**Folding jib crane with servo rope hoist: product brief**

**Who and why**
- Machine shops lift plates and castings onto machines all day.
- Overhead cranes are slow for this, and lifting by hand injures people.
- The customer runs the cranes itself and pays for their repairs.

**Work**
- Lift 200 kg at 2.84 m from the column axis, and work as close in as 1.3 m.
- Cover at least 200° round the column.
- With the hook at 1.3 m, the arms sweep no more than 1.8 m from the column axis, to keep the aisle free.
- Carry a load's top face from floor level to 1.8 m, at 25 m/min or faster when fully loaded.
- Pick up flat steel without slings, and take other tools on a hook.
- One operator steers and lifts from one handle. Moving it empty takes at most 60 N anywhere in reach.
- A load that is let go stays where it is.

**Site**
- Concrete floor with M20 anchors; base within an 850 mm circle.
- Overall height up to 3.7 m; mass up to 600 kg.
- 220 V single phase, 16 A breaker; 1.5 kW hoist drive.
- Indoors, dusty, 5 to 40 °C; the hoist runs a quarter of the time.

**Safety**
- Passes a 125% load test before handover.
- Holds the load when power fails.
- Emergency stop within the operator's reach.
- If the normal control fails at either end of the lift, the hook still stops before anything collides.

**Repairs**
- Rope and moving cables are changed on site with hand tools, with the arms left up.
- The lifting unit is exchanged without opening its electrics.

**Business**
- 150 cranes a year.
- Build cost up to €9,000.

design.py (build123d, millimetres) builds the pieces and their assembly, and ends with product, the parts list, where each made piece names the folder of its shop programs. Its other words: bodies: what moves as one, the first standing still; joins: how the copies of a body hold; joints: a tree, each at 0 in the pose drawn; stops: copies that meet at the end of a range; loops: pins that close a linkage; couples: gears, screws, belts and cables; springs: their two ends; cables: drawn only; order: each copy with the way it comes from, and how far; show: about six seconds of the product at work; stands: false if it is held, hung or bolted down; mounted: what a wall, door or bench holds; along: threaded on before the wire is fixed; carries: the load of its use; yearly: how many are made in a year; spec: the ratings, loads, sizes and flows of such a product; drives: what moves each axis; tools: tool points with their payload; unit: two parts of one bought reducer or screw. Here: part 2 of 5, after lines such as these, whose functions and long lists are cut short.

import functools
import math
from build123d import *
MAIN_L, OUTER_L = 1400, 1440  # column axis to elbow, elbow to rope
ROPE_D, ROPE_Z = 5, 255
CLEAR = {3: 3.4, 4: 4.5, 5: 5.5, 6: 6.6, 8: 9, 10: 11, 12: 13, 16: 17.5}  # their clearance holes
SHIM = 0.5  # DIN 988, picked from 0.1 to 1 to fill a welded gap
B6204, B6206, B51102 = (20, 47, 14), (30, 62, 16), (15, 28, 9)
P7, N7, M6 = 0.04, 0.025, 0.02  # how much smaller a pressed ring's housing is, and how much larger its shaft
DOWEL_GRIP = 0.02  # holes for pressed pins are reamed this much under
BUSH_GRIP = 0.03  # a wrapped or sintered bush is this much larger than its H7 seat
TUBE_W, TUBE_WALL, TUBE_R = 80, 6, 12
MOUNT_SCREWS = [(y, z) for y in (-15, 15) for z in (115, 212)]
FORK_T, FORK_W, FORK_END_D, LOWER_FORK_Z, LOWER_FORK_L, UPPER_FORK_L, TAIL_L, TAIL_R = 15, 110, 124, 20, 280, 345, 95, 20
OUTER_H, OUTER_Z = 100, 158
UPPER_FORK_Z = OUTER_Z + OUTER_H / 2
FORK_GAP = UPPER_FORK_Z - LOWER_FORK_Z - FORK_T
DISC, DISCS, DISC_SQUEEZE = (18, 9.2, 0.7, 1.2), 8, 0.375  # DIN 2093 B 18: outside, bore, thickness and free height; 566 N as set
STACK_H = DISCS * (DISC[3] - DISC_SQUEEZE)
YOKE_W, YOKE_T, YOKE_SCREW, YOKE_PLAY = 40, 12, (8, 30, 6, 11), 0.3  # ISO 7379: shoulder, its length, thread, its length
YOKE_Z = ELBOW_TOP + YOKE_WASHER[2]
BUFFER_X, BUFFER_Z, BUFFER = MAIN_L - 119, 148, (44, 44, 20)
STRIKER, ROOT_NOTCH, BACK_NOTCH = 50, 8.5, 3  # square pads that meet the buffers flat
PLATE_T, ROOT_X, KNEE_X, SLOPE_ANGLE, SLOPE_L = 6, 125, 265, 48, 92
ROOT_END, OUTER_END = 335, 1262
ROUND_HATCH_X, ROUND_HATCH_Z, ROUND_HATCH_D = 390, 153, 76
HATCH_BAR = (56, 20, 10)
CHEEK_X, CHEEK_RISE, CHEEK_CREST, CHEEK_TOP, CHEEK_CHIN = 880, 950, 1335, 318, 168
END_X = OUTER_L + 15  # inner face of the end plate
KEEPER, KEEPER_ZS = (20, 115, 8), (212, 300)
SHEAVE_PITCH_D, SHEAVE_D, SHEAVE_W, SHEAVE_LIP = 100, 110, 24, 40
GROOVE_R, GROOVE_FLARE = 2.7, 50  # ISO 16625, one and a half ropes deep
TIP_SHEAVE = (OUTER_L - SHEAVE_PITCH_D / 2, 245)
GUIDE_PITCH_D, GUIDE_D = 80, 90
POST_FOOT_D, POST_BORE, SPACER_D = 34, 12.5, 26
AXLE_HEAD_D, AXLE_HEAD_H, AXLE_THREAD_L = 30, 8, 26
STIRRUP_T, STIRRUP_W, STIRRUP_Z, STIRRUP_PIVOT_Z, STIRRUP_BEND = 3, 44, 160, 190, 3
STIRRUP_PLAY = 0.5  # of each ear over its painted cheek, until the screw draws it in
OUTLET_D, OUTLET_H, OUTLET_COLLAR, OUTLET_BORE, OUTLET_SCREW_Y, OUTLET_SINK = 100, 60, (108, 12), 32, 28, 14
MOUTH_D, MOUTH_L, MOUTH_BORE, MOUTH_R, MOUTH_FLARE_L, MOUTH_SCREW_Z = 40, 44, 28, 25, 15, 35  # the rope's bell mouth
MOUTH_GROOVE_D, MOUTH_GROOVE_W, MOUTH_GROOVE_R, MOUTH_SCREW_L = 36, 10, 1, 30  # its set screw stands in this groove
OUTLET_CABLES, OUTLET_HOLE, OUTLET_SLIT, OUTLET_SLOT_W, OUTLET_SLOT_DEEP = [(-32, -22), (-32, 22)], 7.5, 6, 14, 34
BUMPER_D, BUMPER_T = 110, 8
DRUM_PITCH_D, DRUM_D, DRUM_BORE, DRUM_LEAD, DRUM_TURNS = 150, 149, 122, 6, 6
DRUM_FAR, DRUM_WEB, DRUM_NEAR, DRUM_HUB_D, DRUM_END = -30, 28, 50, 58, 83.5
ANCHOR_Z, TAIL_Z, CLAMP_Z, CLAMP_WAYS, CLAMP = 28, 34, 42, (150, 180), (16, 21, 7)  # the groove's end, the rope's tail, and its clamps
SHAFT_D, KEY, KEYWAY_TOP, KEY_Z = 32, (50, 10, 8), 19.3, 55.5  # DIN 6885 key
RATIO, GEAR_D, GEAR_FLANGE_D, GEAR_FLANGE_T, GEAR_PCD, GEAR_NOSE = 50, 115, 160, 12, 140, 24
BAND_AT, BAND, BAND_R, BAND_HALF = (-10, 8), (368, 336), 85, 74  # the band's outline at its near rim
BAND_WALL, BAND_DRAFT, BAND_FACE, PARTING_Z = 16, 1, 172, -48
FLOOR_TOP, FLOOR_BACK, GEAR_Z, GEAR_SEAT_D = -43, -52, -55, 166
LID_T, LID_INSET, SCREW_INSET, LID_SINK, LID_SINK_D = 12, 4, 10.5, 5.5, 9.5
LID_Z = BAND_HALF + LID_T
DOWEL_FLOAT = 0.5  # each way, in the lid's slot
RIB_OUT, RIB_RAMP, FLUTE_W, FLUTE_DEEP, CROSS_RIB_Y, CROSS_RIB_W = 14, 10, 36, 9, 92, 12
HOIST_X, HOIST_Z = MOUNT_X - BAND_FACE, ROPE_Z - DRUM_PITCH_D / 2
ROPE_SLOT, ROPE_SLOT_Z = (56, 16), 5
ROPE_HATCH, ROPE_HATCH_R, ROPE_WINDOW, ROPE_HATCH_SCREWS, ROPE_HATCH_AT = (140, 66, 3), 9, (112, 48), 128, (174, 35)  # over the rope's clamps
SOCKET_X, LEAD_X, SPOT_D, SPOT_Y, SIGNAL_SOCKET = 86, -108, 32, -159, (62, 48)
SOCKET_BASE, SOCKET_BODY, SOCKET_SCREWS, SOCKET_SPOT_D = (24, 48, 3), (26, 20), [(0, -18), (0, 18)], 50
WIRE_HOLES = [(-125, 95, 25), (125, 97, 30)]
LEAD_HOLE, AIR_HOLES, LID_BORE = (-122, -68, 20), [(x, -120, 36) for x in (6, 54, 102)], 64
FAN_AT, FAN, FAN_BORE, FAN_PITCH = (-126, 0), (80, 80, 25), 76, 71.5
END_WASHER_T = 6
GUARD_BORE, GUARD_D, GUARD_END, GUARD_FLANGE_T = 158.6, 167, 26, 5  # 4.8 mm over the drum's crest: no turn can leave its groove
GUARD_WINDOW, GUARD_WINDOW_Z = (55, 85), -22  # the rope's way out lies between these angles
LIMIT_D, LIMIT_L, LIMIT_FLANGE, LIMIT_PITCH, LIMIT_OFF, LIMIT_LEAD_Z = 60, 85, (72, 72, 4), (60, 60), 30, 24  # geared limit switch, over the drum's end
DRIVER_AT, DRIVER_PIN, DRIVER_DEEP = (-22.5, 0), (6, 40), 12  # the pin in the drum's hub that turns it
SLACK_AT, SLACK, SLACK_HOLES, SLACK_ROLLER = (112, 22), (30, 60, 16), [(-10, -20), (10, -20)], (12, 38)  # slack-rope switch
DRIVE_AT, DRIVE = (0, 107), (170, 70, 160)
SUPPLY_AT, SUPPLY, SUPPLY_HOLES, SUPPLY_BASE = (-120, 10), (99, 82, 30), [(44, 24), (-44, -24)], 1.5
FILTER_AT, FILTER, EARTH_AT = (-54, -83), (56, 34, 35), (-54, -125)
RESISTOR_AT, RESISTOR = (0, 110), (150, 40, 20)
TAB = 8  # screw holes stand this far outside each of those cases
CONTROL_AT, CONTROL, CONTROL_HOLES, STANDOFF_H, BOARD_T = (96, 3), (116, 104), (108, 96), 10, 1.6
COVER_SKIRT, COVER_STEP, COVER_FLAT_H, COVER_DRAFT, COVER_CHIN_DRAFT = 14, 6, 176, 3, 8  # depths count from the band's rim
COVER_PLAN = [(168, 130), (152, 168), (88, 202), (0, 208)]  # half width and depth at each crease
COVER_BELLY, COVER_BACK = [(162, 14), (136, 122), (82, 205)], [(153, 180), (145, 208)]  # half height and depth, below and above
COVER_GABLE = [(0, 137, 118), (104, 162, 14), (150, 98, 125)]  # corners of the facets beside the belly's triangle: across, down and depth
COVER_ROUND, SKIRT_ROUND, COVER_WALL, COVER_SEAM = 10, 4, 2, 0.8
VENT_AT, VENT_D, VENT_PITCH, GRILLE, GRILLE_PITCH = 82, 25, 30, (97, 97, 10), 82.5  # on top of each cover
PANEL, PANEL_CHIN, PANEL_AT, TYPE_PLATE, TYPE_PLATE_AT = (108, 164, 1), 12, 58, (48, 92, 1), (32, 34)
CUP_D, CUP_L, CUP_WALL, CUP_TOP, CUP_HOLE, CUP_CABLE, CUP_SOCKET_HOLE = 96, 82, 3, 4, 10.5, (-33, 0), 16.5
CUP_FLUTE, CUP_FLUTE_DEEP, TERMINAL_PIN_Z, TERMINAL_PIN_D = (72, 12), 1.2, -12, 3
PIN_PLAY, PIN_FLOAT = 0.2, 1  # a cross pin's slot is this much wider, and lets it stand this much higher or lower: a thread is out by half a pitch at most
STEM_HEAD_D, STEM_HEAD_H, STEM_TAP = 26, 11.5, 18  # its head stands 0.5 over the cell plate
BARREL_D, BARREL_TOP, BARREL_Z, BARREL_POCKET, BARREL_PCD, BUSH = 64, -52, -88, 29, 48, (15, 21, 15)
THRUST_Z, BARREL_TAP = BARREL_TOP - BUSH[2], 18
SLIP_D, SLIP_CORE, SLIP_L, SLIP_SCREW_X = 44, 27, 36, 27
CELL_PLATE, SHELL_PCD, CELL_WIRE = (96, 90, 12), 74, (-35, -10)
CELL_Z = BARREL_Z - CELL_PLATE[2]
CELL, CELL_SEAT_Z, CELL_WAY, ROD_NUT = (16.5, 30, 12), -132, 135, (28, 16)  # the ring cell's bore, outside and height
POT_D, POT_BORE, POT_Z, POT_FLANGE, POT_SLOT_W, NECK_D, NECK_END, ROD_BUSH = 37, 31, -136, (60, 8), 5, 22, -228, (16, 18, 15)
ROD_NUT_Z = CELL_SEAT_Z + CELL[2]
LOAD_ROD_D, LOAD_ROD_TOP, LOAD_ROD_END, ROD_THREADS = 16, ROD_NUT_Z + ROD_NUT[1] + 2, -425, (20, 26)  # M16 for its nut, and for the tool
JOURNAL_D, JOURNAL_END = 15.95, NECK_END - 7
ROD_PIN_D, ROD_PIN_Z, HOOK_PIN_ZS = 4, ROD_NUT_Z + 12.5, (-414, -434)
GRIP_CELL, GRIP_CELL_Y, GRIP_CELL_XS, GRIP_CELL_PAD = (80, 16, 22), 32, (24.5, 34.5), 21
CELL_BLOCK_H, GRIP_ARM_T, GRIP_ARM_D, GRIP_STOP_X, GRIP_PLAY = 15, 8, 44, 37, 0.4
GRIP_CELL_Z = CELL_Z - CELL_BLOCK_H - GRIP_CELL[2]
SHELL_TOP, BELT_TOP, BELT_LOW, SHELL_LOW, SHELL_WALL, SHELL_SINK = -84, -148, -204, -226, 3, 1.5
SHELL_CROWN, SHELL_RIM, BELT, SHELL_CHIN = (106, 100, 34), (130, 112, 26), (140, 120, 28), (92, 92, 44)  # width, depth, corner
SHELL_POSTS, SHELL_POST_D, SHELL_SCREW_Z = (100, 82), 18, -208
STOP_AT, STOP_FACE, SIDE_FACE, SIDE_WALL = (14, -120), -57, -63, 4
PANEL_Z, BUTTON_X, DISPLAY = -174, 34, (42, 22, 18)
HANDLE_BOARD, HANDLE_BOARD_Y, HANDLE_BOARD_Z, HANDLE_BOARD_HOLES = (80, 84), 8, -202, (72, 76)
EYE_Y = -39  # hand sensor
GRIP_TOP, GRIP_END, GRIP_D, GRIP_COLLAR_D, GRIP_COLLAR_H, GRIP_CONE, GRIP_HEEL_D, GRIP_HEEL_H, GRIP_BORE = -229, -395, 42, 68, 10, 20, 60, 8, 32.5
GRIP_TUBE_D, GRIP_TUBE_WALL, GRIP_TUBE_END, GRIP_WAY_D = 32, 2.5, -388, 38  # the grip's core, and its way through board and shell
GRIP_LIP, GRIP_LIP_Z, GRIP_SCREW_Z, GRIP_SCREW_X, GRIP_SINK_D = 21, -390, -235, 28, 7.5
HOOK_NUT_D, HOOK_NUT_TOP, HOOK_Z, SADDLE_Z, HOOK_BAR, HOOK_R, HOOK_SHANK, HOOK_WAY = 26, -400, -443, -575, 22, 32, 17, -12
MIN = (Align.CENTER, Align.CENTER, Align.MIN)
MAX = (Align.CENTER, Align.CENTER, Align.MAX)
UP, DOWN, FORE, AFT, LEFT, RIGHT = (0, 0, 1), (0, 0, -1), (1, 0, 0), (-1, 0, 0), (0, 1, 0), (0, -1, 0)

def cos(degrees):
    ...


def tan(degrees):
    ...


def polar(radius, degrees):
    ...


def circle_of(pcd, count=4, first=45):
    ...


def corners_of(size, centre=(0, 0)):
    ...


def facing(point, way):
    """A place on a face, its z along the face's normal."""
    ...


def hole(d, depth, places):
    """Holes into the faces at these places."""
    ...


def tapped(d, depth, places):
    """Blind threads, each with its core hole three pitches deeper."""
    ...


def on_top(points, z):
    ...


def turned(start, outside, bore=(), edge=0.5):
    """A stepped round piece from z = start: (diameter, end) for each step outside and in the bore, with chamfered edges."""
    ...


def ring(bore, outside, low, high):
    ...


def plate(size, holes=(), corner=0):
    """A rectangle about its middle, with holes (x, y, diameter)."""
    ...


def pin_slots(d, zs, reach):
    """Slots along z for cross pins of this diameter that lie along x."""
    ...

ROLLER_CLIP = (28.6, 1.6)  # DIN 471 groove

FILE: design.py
def make_root_plate():
    low = LOWER_FORK_Z + FORK_T
    with BuildPart() as root:
        with BuildSketch():
            Polygon((ROOT_X, low), (KNEE_X, low), (ROOT_END, low + (ROOT_END - KNEE_X) * tan(SLOPE_ANGLE)), (ROOT_END, UPPER_FORK_Z), (ROOT_X, UPPER_FORK_Z), align=None)
            with Locations((ROOT_X, BUFFER_Z)):
                Rectangle(2 * ROOT_NOTCH, STRIKER, mode=Mode.SUBTRACT)
        extrude(amount=PLATE_T)
    return root.part


def make_back_plate():
    with BuildPart() as back:
        add(plate((TUBE_W, FORK_GAP, PLATE_T), [(0, -FORK_GAP / 2 + 20, 8)]))  # vent
        with Locations(*[(s * TUBE_W / 2, BUFFER_Z - UPPER_FORK_Z + FORK_GAP / 2) for s in (-1, 1)]):
            Box(2 * BACK_NOTCH, STRIKER, PLATE_T, align=MIN, mode=Mode.SUBTRACT)
    return back.part


def make_striker():
    """Welded into the notches across a corner of the outer arm's root."""
    return plate((STRIKER, STRIKER, PLATE_T))


def make_slope_plate():
    return plate((SLOPE_L, TUBE_W, PLATE_T))


def make_cheek():
    under, top, end = OUTER_Z - OUTER_H / 2, OUTER_Z + OUTER_H / 2, END_X + PLATE_T
    with BuildPart() as cheek:
        with BuildSketch() as outline:
            Polygon((CHEEK_X, under), (OUTER_END + 5, under), (OUTER_END + 5 + (CHEEK_CHIN - under) / tan(SLOPE_ANGLE), CHEEK_CHIN), (end, CHEEK_CHIN),
                    (end, CHEEK_TOP), (CHEEK_CREST, CHEEK_TOP), (CHEEK_RISE, top), (CHEEK_X, top), align=None)
            fillet([v for v in outline.vertices() if v.X in (CHEEK_RISE, CHEEK_CREST)], 200)
            for place, d in ((TIP_SHEAVE, B6204[0]), ((OUTER_L, STIRRUP_PIVOT_Z), CLEAR[8])):
                with Locations(place):
                    Circle(d / 2, mode=Mode.SUBTRACT)
        extrude(amount=PLATE_T)
    return cheek.part


END_MID = (CHEEK_TOP + CHEEK_CHIN) / 2


def make_end_plate():
    return plate((TUBE_W, CHEEK_TOP - CHEEK_CHIN, PLATE_T), [(0, z - END_MID, CLEAR[6]) for z in KEEPER_ZS])


KEEPER_MID = sum(KEEPER_ZS) / 2
KEEPER_HOLES = [(0, z - KEEPER_MID, 6) for z in KEEPER_ZS]


def make_rope_keeper():
    """Stands 2 mm off the tip sheave, so that a slack rope stays in the groove."""
    return plate(KEEPER, KEEPER_HOLES, 3)


def make_round_hatch():
    return ring(CLEAR[10], ROUND_HATCH_D, 0, PLATE_T)


def make_hatch_bar():
    """Goes in through the hand hole, and draws the round hatch against the wall."""
    return plate(HATCH_BAR, [(0, 0, 10)], 3)


SHEAVE_CLIP = (49.5, 2)  # DIN 472 groove


def sheave_blank(outside):
    return turned(-SHEAVE_W / 2, [(outside, SHEAVE_W / 2)], [(B6204[1] - N7, B6204[2] / 2), (SHEAVE_LIP, SHEAVE_W / 2)], 1)


def grooved_sheave(pitch, outside):
    seat, centre = B6204[2] / 2, (pitch - ROPE_D) / 2 + GROOVE_R
    foot = polar(GROOVE_R, 90 + GROOVE_FLARE / 2)  # where a flank leaves the round root
    mouth = foot[1] + (outside / 2 - centre - foot[0]) * tan(GROOVE_FLARE / 2)
    with BuildPart() as sheave:
        add(sheave_blank(outside))
        add(ring(SHEAVE_LIP, SHEAVE_CLIP[0], -seat - SHEAVE_CLIP[1], -seat), mode=Mode.SUBTRACT)
        with BuildSketch(Plane.XZ):
            with BuildLine():
                root = ThreePointArc((centre + foot[0], foot[1]), (centre - GROOVE_R, 0), (centre + foot[0], -foot[1]))
                Polyline(root @ 1, (outside / 2, -mouth), (outside, -mouth), (outside, mouth), (outside / 2, mouth), root @ 0)
            make_face()
        revolve(axis=Axis.Z, mode=Mode.SUBTRACT)
    return sheave.part


def make_tip_sheave():
    return grooved_sheave(SHEAVE_PITCH_D, SHEAVE_D)


def make_guide_sheave():
    """The rims of the two stand 2 mm apart, and shut the rope in."""
    return grooved_sheave(GUIDE_PITCH_D, GUIDE_D)


SHEAVE_POST_H = ROPE_Z - YOKE_Z - YOKE_T  # to the sheave's middle


def make_sheave_post():
    seat = SHEAVE_POST_H - B6204[2] / 2
    top = seat + B6204[2] - 0.3
    return turned(0, [(POST_FOOT_D, seat / 2), (SPACER_D, seat), (B6204[0] - 0.01, top)], [(POST_BORE, top)])


TIP_W = TUBE_W + 2 * PLATE_T
AXLE_SHOULDER, AXLE_END = 1.5 - TIP_W, -TIP_W - AXLE_THREAD_L


def make_sheave_axle():
    return turned(AXLE_END, [(16, AXLE_SHOULDER), (B6204[0] - 0.02, 0), (AXLE_HEAD_D, AXLE_HEAD_H)], edge=0.8)


SPACER_L = (TUBE_W - B6204[2]) / 2 - SHIM


def make_axle_spacer():
    return turned(0, [(SPACER_D, SPACER_L)], [(20.5, SPACER_L)])


STIRRUP_EAR, STIRRUP_SPAN = STIRRUP_PIVOT_Z - STIRRUP_Z, TIP_W + 2 * STIRRUP_PLAY
OUTLET_SCREWS = [(0, s * OUTLET_SCREW_Y) for s in (-1, 1)]
STIRRUP_HOLES = [(0, 0, OUTLET_BORE), *[(*p, CLEAR[6]) for p in OUTLET_SCREWS]]


def make_stirrup():
    """Carries the outlet under the tip."""
    wide = STIRRUP_SPAN + 2 * STIRRUP_T
    with BuildPart() as stirrup:
        with BuildSketch(Plane.YZ):
            RectangleRounded(wide, 4 * STIRRUP_EAR, STIRRUP_BEND + STIRRUP_T, align=(Align.CENTER, Align.MIN))
            with Locations((0, STIRRUP_T)):
                RectangleRounded(STIRRUP_SPAN, 4 * STIRRUP_EAR, STIRRUP_BEND, align=(Align.CENTER, Align.MIN), mode=Mode.SUBTRACT)
        extrude(amount=STIRRUP_W / 2, both=True)
        with BuildSketch(Plane.XZ):
            Rectangle(STIRRUP_W, STIRRUP_EAR, align=(Align.CENTER, Align.MIN))
            with Locations((0, STIRRUP_EAR)):
                Circle(STIRRUP_W / 2)
                Circle(CLEAR[8] / 2, mode=Mode.SUBTRACT)
        extrude(amount=wide, both=True, mode=Mode.INTERSECT)
        for x, y, d in STIRRUP_HOLES:
            add(hole(d, STIRRUP_T, [Pos(x, y, STIRRUP_T)]), mode=Mode.SUBTRACT)
    return stirrup.part


MOUTH_SCREW = facing((OUTLET_D / 2, 0, MOUTH_SCREW_Z), FORE)
MOUTH_END_D = MOUTH_BORE + 2 * (MOUTH_R - math.sqrt(MOUTH_R ** 2 - MOUTH_FLARE_L ** 2))


def make_bell_mouth():
    """Hardened and polished. The rope runs clear of it under load, and slides on its round where the empty handle tows the arm.
    It hangs on the set screw by its groove, however the nylon round it swells or creeps."""
    with BuildPart() as mouth:
        add(turned(0, [(MOUTH_D - 0.1, MOUTH_L)], [(MOUTH_BORE, MOUTH_L)]))
        with BuildSketch(Plane.XZ):
            with BuildLine():
                flare = RadiusArc((MOUTH_END_D / 2, 0), (MOUTH_BORE / 2, MOUTH_FLARE_L), MOUTH_R)
                Polyline(flare @ 1, (0, MOUTH_FLARE_L), (0, 0), flare @ 0)
            make_face()
            with Locations((MOUTH_GROOVE_D / 2, MOUTH_SCREW_Z)):
                RectangleRounded(MOUTH_D, MOUTH_GROOVE_W, MOUTH_GROOVE_R, align=(Align.MIN, Align.CENTER))
        revolve(axis=Axis.Z, mode=Mode.SUBTRACT)
    return mouth.part


def outlet_blank():
    return turned(0, [(OUTLET_D, OUTLET_H - OUTLET_COLLAR[1]), (OUTLET_COLLAR[0], OUTLET_H)], [(MOUTH_D, MOUTH_L), (OUTLET_BORE, OUTLET_H)], 1.5)


def make_outlet():
    """Holds the bell mouth and the upper end of the coiled cable, which is pressed in through the slits with its plug on."""
    with BuildPart() as outlet:
        add(outlet_blank())
        add(hole(8, OUTLET_D / 2, [MOUTH_SCREW]), mode=Mode.SUBTRACT)
        add(hole(CLEAR[6], OUTLET_H, on_top(OUTLET_SCREWS, OUTLET_H)), mode=Mode.SUBTRACT)
        add(hole(11, OUTLET_SINK, on_top(OUTLET_SCREWS, OUTLET_SINK)), mode=Mode.SUBTRACT)
        add(hole(OUTLET_HOLE, OUTLET_H, on_top(OUTLET_CABLES, OUTLET_H)), mode=Mode.SUBTRACT)
        with BuildSketch(Plane.XY.offset(OUTLET_H)):
            with Locations((OUTLET_CABLES[1][0], 0)):
                SlotCenterToCenter(2 * OUTLET_CABLES[1][1], OUTLET_SLOT_W, rotation=90)
        extrude(amount=-OUTLET_SLOT_DEEP, mode=Mode.SUBTRACT)
        with Locations(*OUTLET_CABLES):
            Box(OUTLET_D / 2, OUTLET_SLIT, OUTLET_H, align=(Align.MAX, Align.CENTER, Align.MIN), mode=Mode.SUBTRACT)
    return outlet.part


def make_bumper():
    with BuildPart() as bumper:
        add(ring(MOUTH_D + 1, BUMPER_D, 0, BUMPER_T))
        add(hole(11, BUMPER_T, on_top(OUTLET_SCREWS + OUTLET_CABLES, BUMPER_T)), mode=Mode.SUBTRACT)
        with Locations(*OUTLET_CABLES):
            Box(BUMPER_D / 2, OUTLET_SLIT, BUMPER_T, align=(Align.MAX, Align.CENTER, Align.MIN), mode=Mode.SUBTRACT)
    return bumper.part


# ======== Hoist

def band_outline(inset=0, rear=0):
    """The band seen along the drum."""
    with BuildSketch() as outline:
        with Locations((BAND_AT[0] - rear / 2, BAND_AT[1])):
            RectangleRounded(BAND[0] + rear - 2 * inset, BAND[1] - 2 * inset, BAND_R - inset)
    return outline.sketch


def band_inset(z):
    """The outside leans in from the parting, both ways."""
    return (abs(z - PARTING_Z) - (BAND_HALF - PARTING_Z)) * tan(BAND_DRAFT)


def band_solid(rows, corner=0):
    """A loft through the band's outline at each (z, inset) or (z, inset, rear); its first edge is rounded."""
    with BuildPart() as body:
        loft([Pos(0, 0, z) * band_outline(*sizes) for z, *sizes in rows], ruled=True)
        if corner:
            fillet(body.edges().group_by(Axis.Z)[0 if rows[0][0] < rows[1][0] else -1], corner)
    return body.part


def frame_casting(stock=0):
    """The band with its floor as cast, with stock on both rims and on the gearbox's seat."""
    near, far = BAND_HALF + stock, -LID_Z - stock
    with BuildPart() as tub:
        add(band_solid([(z, band_inset(z)) for z in (far, PARTING_Z, near)]))
        ribs = [(PARTING_Z - RIB_RAMP, 0), (PARTING_Z, RIB_OUT), (-PARTING_Z, RIB_OUT), (RIB_RAMP - PARTING_Z, 0)]
        add(band_solid([(z, band_inset(z) + 0.3, rear) for z, rear in ribs]))
        for floor, rim in ((FLOOR_TOP, near + 1), (FLOOR_BACK, far - 1)):
            add(band_solid([(z, BAND_WALL + (math.copysign(LID_Z, rim) - z) * math.copysign(tan(BAND_DRAFT), rim)) for z in (floor, rim)], 6), mode=Mode.SUBTRACT)
        with Locations((0, 0, FLOOR_BACK)):
            Cone(GEAR_SEAT_D / 2 - stock, GEAR_SEAT_D / 2 + FLOOR_BACK - GEAR_Z, FLOOR_BACK - GEAR_Z + stock, align=MAX)
    return tub.part


def on_rim(corner, angle):
    """A screw's place on one of the band's four rounded corners."""
    x, y = corners_of([side - 2 * BAND_R for side in BAND], BAND_AT)[corner]
    dx, dy = polar(BAND_R - SCREW_INSET, angle)
    return x + math.copysign(dx, x), y + math.copysign(dy, y)


COVER_SCREWS = [on_rim(corner, 45) for corner in range(4)]
LID_SCREWS = [on_rim(corner, angle) for corner in range(4) for angle in (0, 90)]
LID_DOWELS, LID_DOWEL_HOLE = [on_rim(0, 20), on_rim(3, 70)], 6.03
LID_SLOT = [Vector(LID_DOWELS[1]) + (Vector(LID_DOWELS[1]) - Vector(LID_DOWELS[0])).normalized() * s * DOWEL_FLOAT for s in (-1, 1)]


def tabs_of(centre, size):
    """The two screws of a case."""
    return [(centre[0] + s * (size[0] / 2 + TAB), centre[1]) for s in (-1, 1)]


CASE_SCREWS = tabs_of(DRIVE_AT, DRIVE) + tabs_of(FILTER_AT, FILTER)
SUPPLY_SCREWS = [(SUPPLY_AT[0] + y, SUPPLY_AT[1] - x) for x, y in SUPPLY_HOLES]
GEAR_SCREWS = circle_of(GEAR_PCD, first=0)
FRAME_MOUNT = [(z - HOIST_Z, -y) for y, z in MOUNT_SCREWS]
GUARD_SCREWS, FAN_SCREWS = circle_of(GEAR_PCD), corners_of((FAN_PITCH, FAN_PITCH), FAN_AT)
SLACK_SCREWS = [(SLACK_AT[0] + x, SLACK_AT[1] + y) for x, y in SLACK_HOLES]
# Holes through the back of the frame and through the lid: x, y, diameter
BACK_THREADS = [(*p, 8) for p in GEAR_SCREWS] + [(*p, 5) for p in GUARD_SCREWS] + [(*p, 4) for p in tabs_of(RESISTOR_AT, RESISTOR) + FAN_SCREWS + SLACK_SCREWS]
LID_THREADS = ([(*EARTH_AT, 6)] + [(*p, 5) for p in COVER_SCREWS] + [(*p, 4) for p in CASE_SCREWS + corners_of(LIMIT_PITCH)]
               + [(*p, 3) for p in corners_of(CONTROL_HOLES, CONTROL_AT) + SUPPLY_SCREWS])


FRONT_HOLES = [*[(*p, 8) for p in FRAME_MOUNT], (*SIGNAL_SOCKET, 16)]
SOCKET_SEAT = Plane(origin=(SOCKET_X, SPOT_Y, 0), x_dir=FORE, z_dir=RIGHT).location
FLUTE_X = BAND_AT[0] - BAND[0] / 2 - RIB_OUT + FLUTE_DEEP
ROPE_HATCH_SEAT = Plane(origin=(0, *ROPE_HATCH_AT), x_dir=FORE, z_dir=LEFT)
ROPE_HATCH_HOLES = [(s * ROPE_HATCH_SCREWS / 2, 0) for s in (-1, 1)]
ROPE_HATCH_POCKET = [side + 1 for side in ROPE_HATCH[:2]]


def make_hoist_frame():
    with BuildPart() as frame:
        add(frame_casting())
        with BuildSketch(Plane.XY.offset(-BAND_HALF)):  # rebate for the far cover
            add(band_outline(-10))
            add(band_outline(LID_INSET), mode=Mode.SUBTRACT)
        extrude(amount=-LID_T, mode=Mode.SUBTRACT)
        with Locations((BAND_FACE, 0, 0)):  # mounting face
            Box(20, BAND[1], 2 * LID_Z, align=(Align.MIN, Align.CENTER, Align.CENTER), mode=Mode.SUBTRACT)
        with BuildSketch(Plane.YZ.offset(FLUTE_X)):  # flutes between the two ribs at the rear, below and above a cross rib
            with Locations(*[(CROSS_RIB_Y + s * (CROSS_RIB_W + BAND[1]) / 2, 0) for s in (-1, 1)]):
                SlotOverall(BAND[1], FLUTE_W)
        extrude(amount=-20, mode=Mode.SUBTRACT)
        for x, y, d in [(0, 0, GEAR_D), (*FAN_AT, FAN_BORE), *BACK_THREADS, *WIRE_HOLES]:
            add(hole(d, FLOOR_TOP - GEAR_Z + 1, [facing((x, y, GEAR_Z), DOWN)]), mode=Mode.SUBTRACT)
        add(tapped(5, 15, on_top(LID_SCREWS, BAND_HALF)), mode=Mode.SUBTRACT)
        add(tapped(5, 12, [facing((*p, -LID_Z), DOWN) for p in COVER_SCREWS]), mode=Mode.SUBTRACT)
        add(hole(6 - DOWEL_GRIP, 11, on_top(LID_DOWELS, BAND_HALF)), mode=Mode.SUBTRACT)
        for y, z, d in FRONT_HOLES:
            add(hole(d, BAND_WALL + 5, [facing((BAND_FACE, y, z), FORE)]), mode=Mode.SUBTRACT)
        with BuildSketch(Plane.YZ.offset(BAND_FACE)):
            with Locations((DRUM_PITCH_D / 2, ROPE_SLOT_Z)):
                SlotOverall(*ROPE_SLOT, rotation=90)
        extrude(amount=-BAND_WALL - 5, mode=Mode.SUBTRACT)
        for x, d in ((SOCKET_X, SOCKET_SPOT_D), (LEAD_X, SPOT_D)):  # spot faces underneath, for the mains socket and the lead's gland
            add(hole(d, 10, [facing((x, SPOT_Y, 0), LEFT)]), mode=Mode.SUBTRACT)
        add(tapped(4, 11, [SOCKET_SEAT * Pos(*p) for p in SOCKET_SCREWS]), mode=Mode.SUBTRACT)
        add(hole(20, BAND_WALL + 5, [facing((LEAD_X, SPOT_Y, 0), RIGHT)]), mode=Mode.SUBTRACT)
        for size, depth in ((ROPE_HATCH_POCKET, 5), (ROPE_WINDOW, -BAND_WALL - 2)):
            with BuildSketch(ROPE_HATCH_SEAT):
                RectangleRounded(*size, ROPE_HATCH_R)
            extrude(amount=depth, mode=Mode.SUBTRACT)
        add(hole(5, BAND_WALL + 2, [ROPE_HATCH_SEAT.location * p for p in on_top(ROPE_HATCH_HOLES, 0)]), mode=Mode.SUBTRACT)
    return frame.part


def make_rope_hatch():
    """The rope is changed through it, with the hoist in its place and the lower limit's contact bridged."""
    return plate(ROPE_HATCH, [(*p, CLEAR[5]) for p in ROPE_HATCH_HOLES], ROPE_HATCH_R)


LID_CLEAR = [(0, 0, LID_BORE), *WIRE_HOLES, LEAD_HOLE, *AIR_HOLES]
LID_DRILLED = [(*p, CLEAR[5]) for p in LID_SCREWS]


def make_hoist_lid():
    """One dowel locates it in a reamed hole; the other clocks it in a slot that points at the first."""
    with BuildPart() as lid:
        with BuildSketch():
            add(band_outline(LID_INSET))
            for x, y, d in [*LID_THREADS, *LID_CLEAR, *LID_DRILLED, (*LID_DOWELS[0], LID_DOWEL_HOLE)]:
                with Locations((x, y)):
                    Circle(d / 2, mode=Mode.SUBTRACT)
            SlotCenterPoint(LID_DOWELS[1], LID_SLOT[1], LID_DOWEL_HOLE, mode=Mode.SUBTRACT)
        extrude(amount=LID_T)
        add(hole(LID_SINK_D, LID_SINK, on_top(LID_SCREWS, LID_T)), mode=Mode.SUBTRACT)
    return lid.part


GROOVE_ROOT, GROOVE_TIP, GROOVE_ANGLE = DRUM_PITCH_D - ROPE_D, 3.1, 60  # straight flanks round the rope
ANCHOR_GROOVE = (GROOVE_ROOT - 0.2, ANCHOR_Z - GROOVE_R - 0.1, TAIL_Z + GROOVE_R + 0.1)  # root diameter, from, to
GROOVE_TURNS = math.ceil((ANCHOR_Z - DRUM_FAR + GROOVE_R) / DRUM_LEAD)


def on_drum(way):
    return Plane(origin=(*polar(DRUM_D / 2, way), CLAMP_Z), x_dir=(*polar(1, way + 90), 0), z_dir=(*polar(1, way), 0)).location


def drum_blank():
    return turned(DRUM_FAR, [(DRUM_D, DRUM_NEAR), (DRUM_HUB_D, DRUM_END)], [(DRUM_BORE, DRUM_WEB), (SHAFT_D + 0.02, DRUM_END)])


def make_drum():
    """A cup over the gearbox, so that the rope pulls over the two output bearings, which alone carry it.
    Its right-hand groove ends in a wide ring groove, where the rope's tail steps aside from the last turn and is clamped."""
    root, crest = GROOVE_ROOT / 2, DRUM_D / 2 + 0.2
    mouth = GROOVE_TIP / 2 + (crest - root) * tan(GROOVE_ANGLE / 2)
    with BuildSketch(Plane.YZ) as section:
        Polygon((root, -GROOVE_TIP / 2), (crest, -mouth), (crest, mouth), (root, GROOVE_TIP / 2), align=None)
    turn = Solid.sweep(section.sketch.face(), Wire([Edge.make_helix(DRUM_LEAD, DRUM_LEAD, root).rotate(Axis.Z, 90)]), is_frenet=True)
    with BuildPart() as drum:
        add(drum_blank())
        for k in range(1, GROOVE_TURNS + 1):
            add(Pos(0, 0, ANCHOR_Z - k * DRUM_LEAD) * turn, mode=Mode.SUBTRACT)
        add(ring(ANCHOR_GROOVE[0], DRUM_D + 2, *ANCHOR_GROOVE[1:]), mode=Mode.SUBTRACT)
        with Locations((KEYWAY_TOP / 2, 0, DRUM_WEB)):
            Box(KEYWAY_TOP, KEY[1], DRUM_END, align=MIN, mode=Mode.SUBTRACT)
        add(tapped(6, 12, [on_drum(way) for way in CLAMP_WAYS]), mode=Mode.SUBTRACT)
        add(hole(DRIVER_PIN[0] - DOWEL_GRIP, DRIVER_DEEP, [Pos(*DRIVER_AT, DRUM_END)]), mode=Mode.SUBTRACT)
    return drum.part


CLAMP_SCREW_Y, CLAMP_SQUEEZE, CLAMP_GROOVE_D = DRUM_NEAR - CLAMP_Z, 0.8, 6
CLAMP_GROOVE = round(ANCHOR_GROOVE[0] / 2 + ROPE_D - DRUM_D / 2 - CLAMP_SQUEEZE, 1)


def make_rope_clamp():
    """Its screw hole is the origin. Its heel stands on the drum, and its round groove squeezes the tail; its lip is 3 mm clear of the last turn."""
    with BuildPart() as clamp:
        with Locations((0, CLAMP_SCREW_Y - CLAMP[1] / 2, 0)):
            Box(*CLAMP, align=MIN)
        with Locations((0, TAIL_Z - CLAMP_Z, CLAMP_GROOVE - CLAMP_GROOVE_D / 2)):
            Cylinder(CLAMP_GROOVE_D / 2, CLAMP[0], rotation=(0, 90, 0), mode=Mode.SUBTRACT)
        add(hole(CLEAR[6], CLAMP[2], [Pos(0, 0, CLAMP[2])]), mode=Mode.SUBTRACT)
    return clamp.part


def make_end_washer():
    return ring(CLEAR[12], DRUM_HUB_D, 0, END_WASHER_T)


def make_drum_washer():
    """Its notch passes the pin that turns the limit switch."""
    with BuildPart() as washer:
        add(make_end_washer())
        with BuildSketch():
            SlotCenterPoint((-DRUM_HUB_D / 2, 0), DRIVER_AT, CLEAR[6])
        extrude(amount=END_WASHER_T, mode=Mode.SUBTRACT)
    return washer.part


def make_drum_guard():
    """Keeps every turn in its groove, slack or taut. It is centred on the gearbox."""
    with BuildPart() as guard:
        add(ring(GEAR_D - 0.6, GUARD_D, FLOOR_TOP, GUARD_END))
        add(hole(GUARD_BORE, GUARD_END - FLOOR_TOP - GUARD_FLANGE_T, [Pos(0, 0, GUARD_END)]), mode=Mode.SUBTRACT)
        with BuildSketch(Plane.XY.offset(GUARD_WINDOW_Z)):  # the rope's way out; both its lips have the wall's full thickness
            Polygon((0, 0), *[polar(GUARD_D, way) for way in GUARD_WINDOW], align=None)
        extrude(amount=GUARD_END - GUARD_WINDOW_Z, mode=Mode.SUBTRACT)
        for d, places in ((CLEAR[5], GUARD_SCREWS), (11, GEAR_SCREWS)):
            add(hole(d, GUARD_FLANGE_T, on_top(places, FLOOR_TOP + GUARD_FLANGE_T)), mode=Mode.SUBTRACT)
    return guard.part


def facet(low, high, side):
    """The plane through two creases (distance from the middle, depth) on this side of the cover."""
    (a, z0), (b, z1) = low, high
    return Plane(origin=Vector(side) * a + Vector(0, 0, z0), z_dir=Vector(side) * (z1 - z0) + Vector(0, 0, a - b))


COVER_HALF = [side / 2 - COVER_STEP for side in BAND]
COVER_FLANKS = [(COVER_HALF[0], COVER_SKIRT), *COVER_PLAN]

@functools.cache
def cover_core():
    """The faceted form, one edge radius smaller all round than the cover."""
    top = COVER_HALF[1]
    facets = [facet(*pair, side) for side in (FORE, AFT) for pair in zip(COVER_FLANKS, COVER_PLAN)]
    facets += [facet(*pair, RIGHT) for pair in zip(COVER_BELLY, COVER_BELLY[1:])] + [facet((top, COVER_SKIRT), COVER_BACK[0], LEFT), facet(*COVER_BACK, LEFT)]
    corner = (COVER_HALF[0] + COVER_FLAT_H / 2) * cos(45)
    for way, draft in ((45, COVER_DRAFT), (135, COVER_DRAFT), (225, COVER_CHIN_DRAFT), (315, COVER_CHIN_DRAFT)):
        facets.append(facet((corner, COVER_SKIRT), (corner - 100 * tan(draft), COVER_SKIRT + 100), polar(1, way)))
    for side in (-1, 1):
        apex, foot, flank = (Vector(side * x, -y, z) for x, y, z in COVER_GABLE)
        facets.append(Plane(origin=apex, z_dir=(foot - apex).cross(flank - apex) * side))
    with BuildPart() as core:
        with Locations((0, 0, -2 * COVER_ROUND)):
            Box(2 * BAND[0], 2 * BAND[1], BAND[0], align=MIN)
        for plane in facets:
            split(bisect_by=plane.offset(-COVER_ROUND), keep=Keep.BOTTOM)
    return core.part


def cover_form(inset, low):
    """The cover, solid, and this much smaller all round, from the depth low."""
    dome, top = offset(cover_core(), COVER_ROUND - inset, kind=Kind.ARC), COVER_SKIRT - inset
    skirt = band_solid([(z, inset + z * tan(COVER_DRAFT)) for z in (top, low)], SKIRT_ROUND - inset)
    with BuildPart() as form:
        add(dome)
        split(bisect_by=Plane.XY.offset(top - 1))
        add(Pos(-BAND_AT[0], -BAND_AT[1]) * skirt)
    return form.part


def on_facet(low, high, side, along, y=0):
    """A place on a facet of the cover, this far from its lower crease."""
    slope = Vector(side) * (high[0] - low[0]) + Vector(0, 0, high[1] - low[1])
    plane = facet(low, high, side)
    return Plane(origin=plane.origin + slope.normalized() * along + Vector(0, y), x_dir=slope, z_dir=plane.z_dir).location


COVER_HOLES = [Pos(x - BAND_AT[0], y - BAND_AT[1], COVER_SKIRT) for x, y in COVER_SCREWS]
VENT = on_facet((COVER_HALF[1], COVER_SKIRT), COVER_BACK[0], LEFT, VENT_AT)
GRILLE_SCREWS = corners_of((GRILLE_PITCH, GRILLE_PITCH))
VENT_HOLES = {VENT_D: [VENT * Pos(*p) for p in [(0, 0), *circle_of(2 * VENT_PITCH, 6, 0)]], CLEAR[4]: [VENT * Pos(*p) for p in GRILLE_SCREWS]}


def make_hoist_cover():
    """Its skirt goes over the lid, or over the frame's rebate."""
    outer, inner = cover_form(0, COVER_SEAM), cover_form(COVER_WALL, 0)
    with BuildPart() as cover:
        add(outer)
        add(inner, mode=Mode.SUBTRACT)
        for d, places in {6: COVER_HOLES, **VENT_HOLES}.items():
            add(hole(d, 2 * COVER_WALL, places), mode=Mode.SUBTRACT)
    return cover.part


def make_cover_panel():
    """Fills the cover's rear flank, and follows its chin."""
    x, y = PANEL[0] / 2, PANEL[1] / 2
    with BuildPart() as panel:
        with BuildSketch() as outline:
            Polygon((-x, -y), (x, PANEL_CHIN - y), (x, y), (-x, y), align=None)
            fillet(outline.vertices(), 4)
        extrude(amount=PANEL[2])
    return panel.part


def make_type_plate():
    return plate(TYPE_PLATE, corner=3)


def make_control_board():
    return plate((*CONTROL, BOARD_T), [(*p, 3.2) for p in corners_of(CONTROL_HOLES)])


# ======== Handle

TERMINAL_PIN = facing((0, -SLIP_CORE / 2, TERMINAL_PIN_Z), RIGHT)
CUP_SIDES = [Plane(origin=(0, s * CUP_D / 2, -CUP_L / 2), x_dir=UP, z_dir=(0, s, 0)) for s in (-1, 1)]
CUP_PIN_HOLE = (TERMINAL_PIN_Z + CUP_L / 2, 0, 5)  # in each flute: the terminal's pin is driven in and out through it


def cup_blank():
    with BuildPart() as cup:
        add(turned(-CUP_L, [(CUP_D, 0)], [(CUP_D - 2 * CUP_WALL, -CUP_TOP), (0, 0)]))
        add(hole(CUP_HOLE, CUP_TOP, [Pos(0, 0, 0)]), mode=Mode.SUBTRACT)
    return cup.part


def make_swivel_cup():
    with BuildPart() as cup:
        add(cup_blank())
        add(hole(CUP_SOCKET_HOLE, CUP_TOP, [Pos(*CUP_CABLE)]), mode=Mode.SUBTRACT)
        with BuildSketch(*CUP_SIDES):
            SlotOverall(*CUP_FLUTE)
        extrude(amount=-CUP_FLUTE_DEEP, mode=Mode.SUBTRACT)
        add(hole(CUP_PIN_HOLE[2], 2 * CUP_WALL, [side.location * Pos(*CUP_PIN_HOLE[:2]) for side in CUP_SIDES]), mode=Mode.SUBTRACT)
    return cup.part


def make_swivel_stem():
    """The terminal is screwed in until its hole shows in the slot, and is then pinned."""
    head = THRUST_Z - B51102[2]
    with BuildPart() as stem:
        add(turned(head - STEM_HEAD_H, [(STEM_HEAD_D, head), (B51102[0] + M6, head + 4), (B51102[0] - 0.03, -CUP_TOP)]))
        add(tapped(10, STEM_TAP, [Pos(0, 0, -CUP_TOP)]), mode=Mode.SUBTRACT)
        add(pin_slots(TERMINAL_PIN_D, [TERMINAL_PIN_Z], SLIP_CORE), rotation=(0, 0, 90), mode=Mode.SUBTRACT)
    return stem.part


SLIP_SCREWS = [(s * SLIP_SCREW_X, 0) for s in (-1, 1)]
BARREL_SCREWS, CROWN_SCREWS = circle_of(BARREL_PCD, first=0), circle_of(SHELL_PCD, first=60)


def make_swivel_barrel():
    """Its upper bore is the H7 seat of an ISO 2795 sintered bush."""
    with BuildPart() as barrel:
        add(turned(BARREL_Z, [(BARREL_D, BARREL_TOP)], [(BARREL_POCKET, THRUST_Z), (BUSH[1], BARREL_TOP)]))
        add(tapped(6, BARREL_TAP, [facing((*p, BARREL_Z), DOWN) for p in BARREL_SCREWS]), mode=Mode.SUBTRACT)
        add(tapped(3, 8, on_top(SLIP_SCREWS, BARREL_TOP)), mode=Mode.SUBTRACT)
    return barrel.part


FIXED_END, LIVE_END = ([(s * x, GRIP_CELL_Y) for x in GRIP_CELL_XS] for s in (-1, 1))  # the grip cell's screws
PAD_X_MID = (GRIP_CELL[0] - GRIP_CELL_PAD) / 2
CELL_THREADS = [(GRIP_STOP_X, 0, 6), *[(*p, 5) for p in FIXED_END], *[(*p, 4) for p in CROWN_SCREWS]]
CELL_CLEAR = [(*CELL_WIRE, 6), *[(*p, CLEAR[6]) for p in BARREL_SCREWS]]


def make_cell_plate():
    return plate(CELL_PLATE, CELL_THREADS + CELL_CLEAR, SHELL_CROWN[2] - 5)


POT_SCREWS = circle_of(BARREL_PCD, first=CELL_WAY)
POT_SLOT_ENDS = (CELL_SEAT_Z + 2, ROD_PIN_Z - POT_SLOT_W)  # the long slot also lets the cell's lead out


def cell_housing_blank():
    return turned(NECK_END, [(NECK_D, POT_Z), (POT_D, CELL_Z - POT_FLANGE[1]), (POT_FLANGE[0], CELL_Z)], [(ROD_BUSH[1], CELL_SEAT_Z), (POT_BORE, CELL_Z)])


def make_cell_housing():
    """The load presses the ring cell onto its floor, so a broken cell drops nothing. Two bushes in one reamed H7 bore take the rod's bending,
    and the rod's pin, which stands in both slots, its torque."""
    with BuildPart() as pot:
        add(cell_housing_blank())
        add(hole(CLEAR[6], POT_FLANGE[1], on_top(POT_SCREWS, CELL_Z)), mode=Mode.SUBTRACT)
        for side, end in zip((1, -1), POT_SLOT_ENDS):
            with BuildSketch(Plane.YZ):
                with Locations((0, end)):
                    SlotOverall(2 * (CELL_Z - end), POT_SLOT_W, rotation=90, align=(Align.MIN, Align.CENTER))
            extrude(amount=side * POT_FLANGE[0], mode=Mode.SUBTRACT)
    return pot.part


def across_rod(z, d=LOAD_ROD_D):
    """Where a cross pin enters a round of this diameter."""
    return facing((d / 2, 0, z), (d, 0, 0))


JOURNAL_TOP = LOAD_ROD_TOP - ROD_THREADS[0]


def make_load_rod():
    """Its ground journal runs in the bushes with 0.05 to 0.13 mm of play."""
    with BuildPart() as rod:
        add(turned(LOAD_ROD_END, [(LOAD_ROD_D, JOURNAL_END), (JOURNAL_D, JOURNAL_TOP), (LOAD_ROD_D, LOAD_ROD_TOP)], edge=1))
        add(hole(ROD_PIN_D, LOAD_ROD_D, [across_rod(z) for z in (ROD_PIN_Z, HOOK_PIN_ZS[0])]), mode=Mode.SUBTRACT)
    return rod.part


ROD_NUT_TOP, ROD_NUT_SLOT_Z = ROD_NUT_Z + ROD_NUT[1], ROD_PIN_Z - ROD_PIN_D / 2 - PIN_FLOAT


def make_rod_nut():
    """A slotted nut that rests on the ring cell; it is turned until the rod's hole shows in the slot."""
    with BuildPart() as nut:
        add(turned(ROD_NUT_Z, [(ROD_NUT[0], ROD_NUT_TOP)], [(LOAD_ROD_D, ROD_NUT_TOP)]))
        with Locations((0, 0, ROD_NUT_SLOT_Z)):
            Box(ROD_NUT[0], ROD_PIN_D + PIN_PLAY, ROD_NUT[1], align=MIN, mode=Mode.SUBTRACT)
    return nut.part


def make_hook_nut():
    """Couples the rod and the hook; each is turned until its hole shows in its slot."""
    with BuildPart() as nut:
        add(turned(HOOK_Z, [(HOOK_NUT_D, HOOK_NUT_TOP)], [(LOAD_ROD_D, HOOK_NUT_TOP)]))
        add(pin_slots(ROD_PIN_D, HOOK_PIN_ZS, HOOK_NUT_D), mode=Mode.SUBTRACT)
    return nut.part


def make_cell_block():
    """Stands between the cell plate and the grip cell's fixed end."""
    return plate((GRIP_CELL_PAD, GRIP_CELL[1], CELL_BLOCK_H), [(x + PAD_X_MID, 0, CLEAR[5]) for x, _ in FIXED_END])


GRIP_ARM_HOLES = [(GRIP_STOP_X, 0, 8), *[(*p, CLEAR[5]) for p in LIVE_END]]


def make_grip_arm():
    """Joins the grip's tube to the grip cell's live end, and has 0.4 mm of play each way between the nuts of the overload stop."""
    x, y = GRIP_CELL[0] / 2, GRIP_CELL_Y + GRIP_CELL[1] / 2
    with BuildPart() as arm:
        with BuildSketch():
            Circle(GRIP_ARM_D / 2)
            Polygon((0, -GRIP_ARM_D / 2), (GRIP_STOP_X + 10, -8), (GRIP_STOP_X + 10, 16), (x, GRIP_CELL_Y - 6), (x, y), (x - GRIP_CELL_PAD, y), (0, GRIP_ARM_D / 2), align=None)
            Circle(GRIP_TUBE_D / 2 + 0.1, mode=Mode.SUBTRACT)
            for hole_x, hole_y, d in GRIP_ARM_HOLES:
                with Locations((hole_x, hole_y)):
                    Circle(d / 2, mode=Mode.SUBTRACT)
        extrude(amount=GRIP_ARM_T)
    return arm.part


def grip_screws(x):
    return [facing((s * x, 0, GRIP_SCREW_Z), (s, 0, 0)) for s in (-1, 1)]


def make_grip_tube():
    with BuildPart() as tube:
        add(ring(GRIP_TUBE_D - 2 * GRIP_TUBE_WALL, GRIP_TUBE_D, GRIP_TUBE_END, GRIP_CELL_Z - 2))
        add(hole(4, 2 * GRIP_TUBE_WALL, grip_screws(GRIP_TUBE_D / 2)), mode=Mode.SUBTRACT)
    return tube.part


def make_grip():
    """Hangs by its tube on its own load cell, and touches nothing else: the cell takes push and twist, and reads only the lift.
    Its lower lip stands 2.5 mm off the load rod, as a stop against a shove."""
    collar, heel = GRIP_TOP - GRIP_COLLAR_H, GRIP_END + GRIP_HEEL_H
    with BuildPart() as grip:
        with BuildSketch(Plane.XZ):
            Polygon((GRIP_LIP / 2, GRIP_END), (GRIP_HEEL_D / 2 - 2, GRIP_END), (GRIP_HEEL_D / 2, GRIP_END + 2), (GRIP_HEEL_D / 2, heel),
                    (GRIP_D / 2, heel + GRIP_CONE), (GRIP_D / 2, collar - GRIP_CONE), (GRIP_COLLAR_D / 2, collar), (GRIP_COLLAR_D / 2, GRIP_TOP),
                    (GRIP_BORE / 2, GRIP_TOP), (GRIP_BORE / 2, GRIP_LIP_Z), (GRIP_LIP / 2, GRIP_LIP_Z), align=None)
        revolve(axis=Axis.Z)
        for d, depth in ((CLEAR[4], GRIP_COLLAR_D / 2), (GRIP_SINK_D, GRIP_COLLAR_D / 2 - GRIP_SCREW_X)):
            add(hole(d, depth, grip_screws(GRIP_COLLAR_D / 2)), mode=Mode.SUBTRACT)
    return grip.part


def shell_form(rows, inset=0):
    """A loft through rounded rectangles: ((width, depth, corner), z) for each."""
    with BuildPart() as form:
        for (w, d, r), z in rows:
            with BuildSketch(Plane.XY.offset(z)):
                RectangleRounded(w - 2 * inset, d - 2 * inset, r - inset)
        loft(ruled=True)
    return form.part


def shell_posts(low, high):
    return hole(SHELL_POST_D, high - low, on_top(corners_of(SHELL_POSTS), high))


def make_upper_shell():
    rim = BELT_TOP - SHELL_SINK
    outer = shell_form([(SHELL_RIM, rim), (SHELL_RIM, BELT_TOP + 8), (SHELL_CROWN, SHELL_TOP)])
    inner = shell_form([(SHELL_RIM, rim), (SHELL_RIM, BELT_TOP + 8), (SHELL_CROWN, BARREL_Z)], SHELL_WALL + 0.5)
    stop, side = facing((STOP_AT[0], STOP_FACE, STOP_AT[1]), RIGHT), facing((SIDE_FACE, 0, STOP_AT[1]), AFT)
    with BuildPart() as shell:
        add(outer)
        add(inner, mode=Mode.SUBTRACT)
        add(shell_posts(rim, BELT_TOP + 14) & outer)
        for place, d, boss, thick in ((stop, 16.2, 37, SHELL_WALL), (side, 12.2, 26, SIDE_WALL)):  # seats of the stop button and the tool socket
            add(hole(boss, 10, [place]))
            add(hole(boss - 7, 12, [place * Pos(0, 0, -thick)]), mode=Mode.SUBTRACT)
            add(hole(d, 14, [place]), mode=Mode.SUBTRACT)
        for d, places in ((BARREL_D + 0.6, [(0, 0)]), (CLEAR[4], CROWN_SCREWS), (10, [CELL_WIRE])):
            add(hole(d, SHELL_TOP - BARREL_Z, on_top(places, SHELL_TOP)), mode=Mode.SUBTRACT)
        add(hole(5, 12, [facing((*p, rim), DOWN) for p in corners_of(SHELL_POSTS)]), mode=Mode.SUBTRACT)  # M4 inserts
    return shell.part


def make_handle_belt():
    """Carries the display and the two buttons."""
    w, d, r = BELT
    lip = (w - 6, d - 4, r)
    with BuildPart() as belt:
        add(shell_form([(lip, BELT_LOW), (BELT, BELT_LOW + 8), (BELT, BELT_TOP - 8), (lip, BELT_TOP)]))
        add(shell_form([(BELT, BELT_LOW + 8), (BELT, BELT_TOP - 8)], SHELL_WALL), mode=Mode.SUBTRACT)
        add(shell_form([(SHELL_RIM, BELT_LOW), (SHELL_RIM, BELT_TOP)], SHELL_WALL + 0.5), mode=Mode.SUBTRACT)
        add(shell_posts(BELT_LOW, BELT_TOP))
        for z in (BELT_LOW, BELT_TOP - SHELL_SINK):  # the shells' rims sit in these recesses
            add(shell_form([(SHELL_RIM, z), (SHELL_RIM, z + SHELL_SINK)], -0.3), mode=Mode.SUBTRACT)
        add(hole(CLEAR[4], BELT_TOP - BELT_LOW, on_top(corners_of(SHELL_POSTS), BELT_TOP)), mode=Mode.SUBTRACT)
        add(hole(12.2, SHELL_WALL + 1, [facing((s * BUTTON_X, -d / 2, PANEL_Z), RIGHT) for s in (-1, 1)]), mode=Mode.SUBTRACT)
        with Locations((0, -d / 2, PANEL_Z)):
            Box(DISPLAY[0] + 0.4, 2 * SHELL_WALL + 2, DISPLAY[1] + 0.4, mode=Mode.SUBTRACT)
    return belt.part


HANDLE_BOARD_SCREWS = corners_of(HANDLE_BOARD_HOLES, (0, HANDLE_BOARD_Y))


def make_lower_shell():
    rim, knee = BELT_LOW + SHELL_SINK, BELT_LOW - 7
    outer = shell_form([(SHELL_CHIN, SHELL_LOW), (SHELL_RIM, knee), (SHELL_RIM, rim)])
    inner = shell_form([(SHELL_CHIN, SHELL_LOW + SHELL_WALL), (SHELL_RIM, knee + 2), (SHELL_RIM, rim)], SHELL_WALL + 0.5)
    with BuildPart() as shell:
        add(outer)
        add(inner, mode=Mode.SUBTRACT)
        add(shell_posts(SHELL_LOW + 1, rim) & outer)
        add(hole(8, 22, on_top(HANDLE_BOARD_SCREWS, HANDLE_BOARD_Z)) & shell_form([(SHELL_CHIN, SHELL_LOW + 1), (SHELL_RIM, knee + 1), (SHELL_RIM, BELT_TOP)], 1))
        add(hole(10, 10, [Pos(0, EYE_Y, SHELL_LOW + 11)]))
        add(hole(2.4, 9, on_top(HANDLE_BOARD_SCREWS, HANDLE_BOARD_Z)), mode=Mode.SUBTRACT)
        for d, places in ((CLEAR[4], corners_of(SHELL_POSTS)), (GRIP_WAY_D, [(0, 0)]), (5.2, [(0, EYE_Y)])):
            add(hole(d, rim - SHELL_LOW, on_top(places, rim)), mode=Mode.SUBTRACT)
        add(hole(8, 20, on_top(corners_of(SHELL_POSTS), SHELL_SCREW_Z)), mode=Mode.SUBTRACT)
    return shell.part


HANDLE_BOARD_WAYS = [(0, -HANDLE_BOARD_Y, GRIP_WAY_D)]


def make_handle_board():
    return plate((*HANDLE_BOARD, BOARD_T), HANDLE_BOARD_WAYS + [(*p, 3.2) for p in corners_of(HANDLE_BOARD_HOLES)])


# ======== Standard parts

HEADS = {3: (5.5, 2.5), 4: (7, 3), 5: (8.5, 4), 6: (10, 5), 8: (13, 6), 10: (16, 8), 12: (18, 10)}  # ISO 4762 head and key
FLATS = {4: 7, 6: 10, 8: 13, 10: 16, 12: 18, 16: 24}


def hexagon(flats, low, high):
    with BuildPart() as prism:
        with BuildSketch(Plane.XY.offset(low)):
            RegularPolygon(flats / 2, 6, major_radius=False)
        extrude(amount=high - low)
    return prism.part


def shank(d, length):
    with BuildPart() as rod:
        Cylinder(d / 2, length, align=MAX)
        chamfer(rod.edges().sort_by(Axis.Z)[0], min(0.12 * d, 0.6))
    return rod.part


@functools.cache
def make_cap_screw(d, length):
    with BuildPart() as screw:
        Cylinder(HEADS[d][0] / 2, d, align=MIN)
        chamfer(screw.edges().sort_by(Axis.Z)[-1], d / 10)
        add(hexagon(HEADS[d][1], 0.45 * d, d), mode=Mode.SUBTRACT)
        add(shank(d, length))
    return screw.part


@functools.cache
def make_button_screw(d, length):
    head, high = {4: 7.6, 5: 9.5, 6: 10.5, 8: 14}[d], 0.55 * d
    with BuildPart() as screw:
        with BuildSketch(Plane.XZ):
            with BuildLine():
                Polyline((0.38 * d, high), (0, high), (0, 0), (head / 2, 0), (head / 2, 0.08 * d))
                RadiusArc((head / 2, 0.08 * d), (0.38 * d, high), -d)
            make_face()
        revolve(axis=Axis.Z)
        add(hexagon(0.6 * d, 0.2 * d, high), mode=Mode.SUBTRACT)
        add(shank(d, length))
    return screw.part


@functools.cache
def make_hex_bolt(d, length):
    with BuildPart() as bolt:
        add(hexagon(FLATS[d], 0, {10: 6.4, 12: 7.5, 16: 10}[d]))
        add(shank(d, length))
    return bolt.part


def make_tapping_screw():
    with BuildPart() as screw:
        add(turned(0, [(5.5, 2.4)], edge=0.9))
        add(shank(2.9, 9.5))
    return screw.part


def make_nut(d, high, collar=0):
    """Hexagon nut; a collar holds the nylon insert."""
    with BuildPart() as nut:
        add(hexagon(FLATS[d], 0, high))
        if collar:
            Cylinder(0.47 * FLATS[d], high + collar, align=MIN)
        Hole(d / 2)
    return nut.part


def make_dowel(d, length):
    return turned(0, [(d, length)], edge=d / 10)


def make_spring_pin(d, length):
    """ISO 8752, as driven into its hole."""
    with BuildPart() as pin:
        add(make_dowel(d, length))
        Hole(0.3 * d)
        Box(0.12 * d, d, length, align=(Align.CENTER, Align.MAX, Align.MIN), mode=Mode.SUBTRACT)
    return pin.part


def make_thin_nut(d, flats, high):
    with BuildPart() as nut:
        add(hexagon(flats, 0, high))
        Hole(d / 2)
    return nut.part


def make_slotted_nut(d, outside, high):
    """KM lock nut, DIN 981."""
    with BuildPart() as nut:
        add(turned(0, [(outside, high)], [(d, high)], 0.8))
        with PolarLocations(outside / 2, 4):
            Box(5, 6, 2 * high + 2, mode=Mode.SUBTRACT)
    return nut.part


def make_shaft_circlip():
    inner, lug, back, gap, wide = ROLLER_CLIP[0] / 2, 5, 3.5, 4.2, 4
    across = (gap + wide) / 2
    with BuildPart() as clip:
        with BuildSketch() as flat:
            with Locations((0, 0.2 * back)):
                Circle(inner + 0.8 * back)
            with Locations((-across, -0.6 * inner), (across, -0.6 * inner)):
                Rectangle(wide, inner + lug, align=(Align.CENTER, Align.MAX))
            Circle(inner + lug, mode=Mode.INTERSECT)
            Circle(inner, mode=Mode.SUBTRACT)
            Rectangle(gap, inner + 2 * lug, align=(Align.CENTER, Align.MAX), mode=Mode.SUBTRACT)
            fillet(flat.vertices(), 0.15 * back)
            with Locations(*[(s * across, -math.sqrt((inner + lug - 2) ** 2 - across ** 2)) for s in (-1, 1)]):
                Circle(1, mode=Mode.SUBTRACT)
        extrude(amount=1.5)
    return clip.part


def make_bore_circlip(groove, thick, lug, back, gap, eye):
    outer = groove / 2
    reach, across = outer - lug + eye, gap / 2 + eye
    turn = math.degrees(math.asin(across / reach))
    with BuildPart() as clip:
        with BuildSketch() as flat:
            Circle(outer + back)
            with Locations((0, -0.2 * back)):
                Circle(outer - 0.8 * back, mode=Mode.SUBTRACT)
            with Locations(Rot(0, 0, turn) * Pos(-gap / 4, -outer)):
                Rectangle(2 * eye + gap / 2, 2 * lug)
            mirror(about=Plane.YZ)
            Circle(outer, mode=Mode.INTERSECT)
            Rectangle(gap, 2 * outer, align=(Align.CENTER, Align.MAX), mode=Mode.SUBTRACT)
            fillet(flat.vertices(), 0.2 * back)
            with Locations(*[(s * across, -reach * cos(turn)) for s in (-1, 1)]):
                Circle(eye / 2, mode=Mode.SUBTRACT)
        extrude(amount=thick)
    return clip.part


def race(size):
    return size[0] + 0.32 * (size[1] - size[0])


def make_inner_ring(size):
    return turned(0, [(race(size), size[2])], [(size[0], size[2])], 0.4)


def make_outer_ring(size):
    return turned(0, [(size[1], size[2])], [(race(size) + 0.1, size[2])], 0.4)


def make_taper_cup(size):
    _, outside, _, _, wide, _, _, angle, _, apex, _ = size
    with BuildPart() as cup:
        Cylinder(outside / 2, wide, align=MIN)
        fillet(cup.edges().filter_by(GeomType.CIRCLE).sort_by(Axis.Z)[0], 1.2)
        Cone(0.06 - apex * tan(angle), 0.06 + (wide - apex) * tan(angle), wide, align=MIN, mode=Mode.SUBTRACT)
    return cup.part


def make_taper_cone(size):
    """Inner ring with its rollers."""
    bore, _, total, wide, _, roller, count, angle, lean, apex, slant = size
    half, long = angle - lean, 0.68 * wide
    low, high = total - 0.87 * wide, total - 0.19 * wide
    r_low, r_high = ((z - apex) * tan(lean - half) + 0.1 for z in (low, high))
    with BuildPart() as cone:
        with BuildSketch(Plane.XZ):
            Polygon((bore / 2, total - wide), (r_low + 0.12 * roller, total - wide), (r_low + 0.12 * roller, low), (r_low, low), (r_high, high),
                    (r_high + 0.35 * roller, high), (r_high + 0.35 * roller, total), (bore / 2 + 1.5, total), (bore / 2, total - 1.5), align=None)
        revolve(axis=Axis.Z)
        with Locations(*[Rot(0, 0, 360 * k / count) * Pos(0, 0, apex) * Rot(0, lean, 0) * Pos(0, 0, slant) for k in range(count)]):
            Cone((slant - long / 2) * tan(half), (slant + long / 2) * tan(half), long)
    return cone.part


def make_disc_stack():
    """Disc springs laid alternately, as fitted; the end discs bear with their outer edges."""
    outer, inner, thick, pitch = DISC[0] / 2, DISC[1] / 2, DISC[2], STACK_H / DISCS
    cone = pitch - thick
    with BuildPart() as stack:
        with BuildSketch(Plane.XZ):
            Polygon((outer, 0), (inner, cone), (inner, 2 * pitch - cone), (outer, 2 * pitch), (outer, 2 * pitch - thick), (inner + 0.3, pitch), (outer, thick), align=None)
        pair_of_discs = revolve(axis=Axis.Z)
        add(ring(2 * outer - 0.6, 2 * outer, 0, thick))
        for k in range(1, DISCS // 2):
            with Locations((0, 0, 2 * k * pitch)):
                add(pair_of_discs)
                add(ring(2 * outer - 0.6, 2 * outer, -thick, thick))
    return stack.part


def make_wrapped_bush(size):
    return turned(0, [(size[1] + BUSH_GRIP, size[2])], [(size[0] + 0.04, size[2])], 0.25)


def make_shoulder_screw():
    shoulder, length, d, thread_l = YOKE_SCREW
    with BuildPart() as screw:
        add(turned(-length - thread_l, [(d, -length), (shoulder, 0), (13, 5.5)], edge=0.4))
        add(hexagon(4, 2.2, 5.5), mode=Mode.SUBTRACT)
    return screw.part


def make_lip_seal(size):
    bore, outside, wide = size
    with BuildPart() as seal:
        with BuildSketch(Plane.XZ):
            Polygon((bore / 2 + 2, 0), (outside / 2, 0), (outside / 2, wide), (outside / 2 - 2, wide), (outside / 2 - 2, 2), (bore / 2 + 4, 2),
                    (bore / 2 + 3, wide - 1), (bore / 2, wide - 1), (bore / 2, wide - 2), align=None)
        revolve(axis=Axis.Z)
    return seal.part


def make_gland(d, flats, high, bore, thread_l=6):
    """Cable gland with its thread toward -z."""
    with BuildPart() as gland:
        add(hexagon(flats, 0, 5))
        add(hexagon(flats, 7, 0.65 * high))
        add(turned(-thread_l, [(d, 7), (0.95 * flats, high)], edge=0))
        fillet(gland.edges().sort_by(Axis.Z)[-1], 0.2 * flats)
        Hole(bore / 2)
    return gland.part
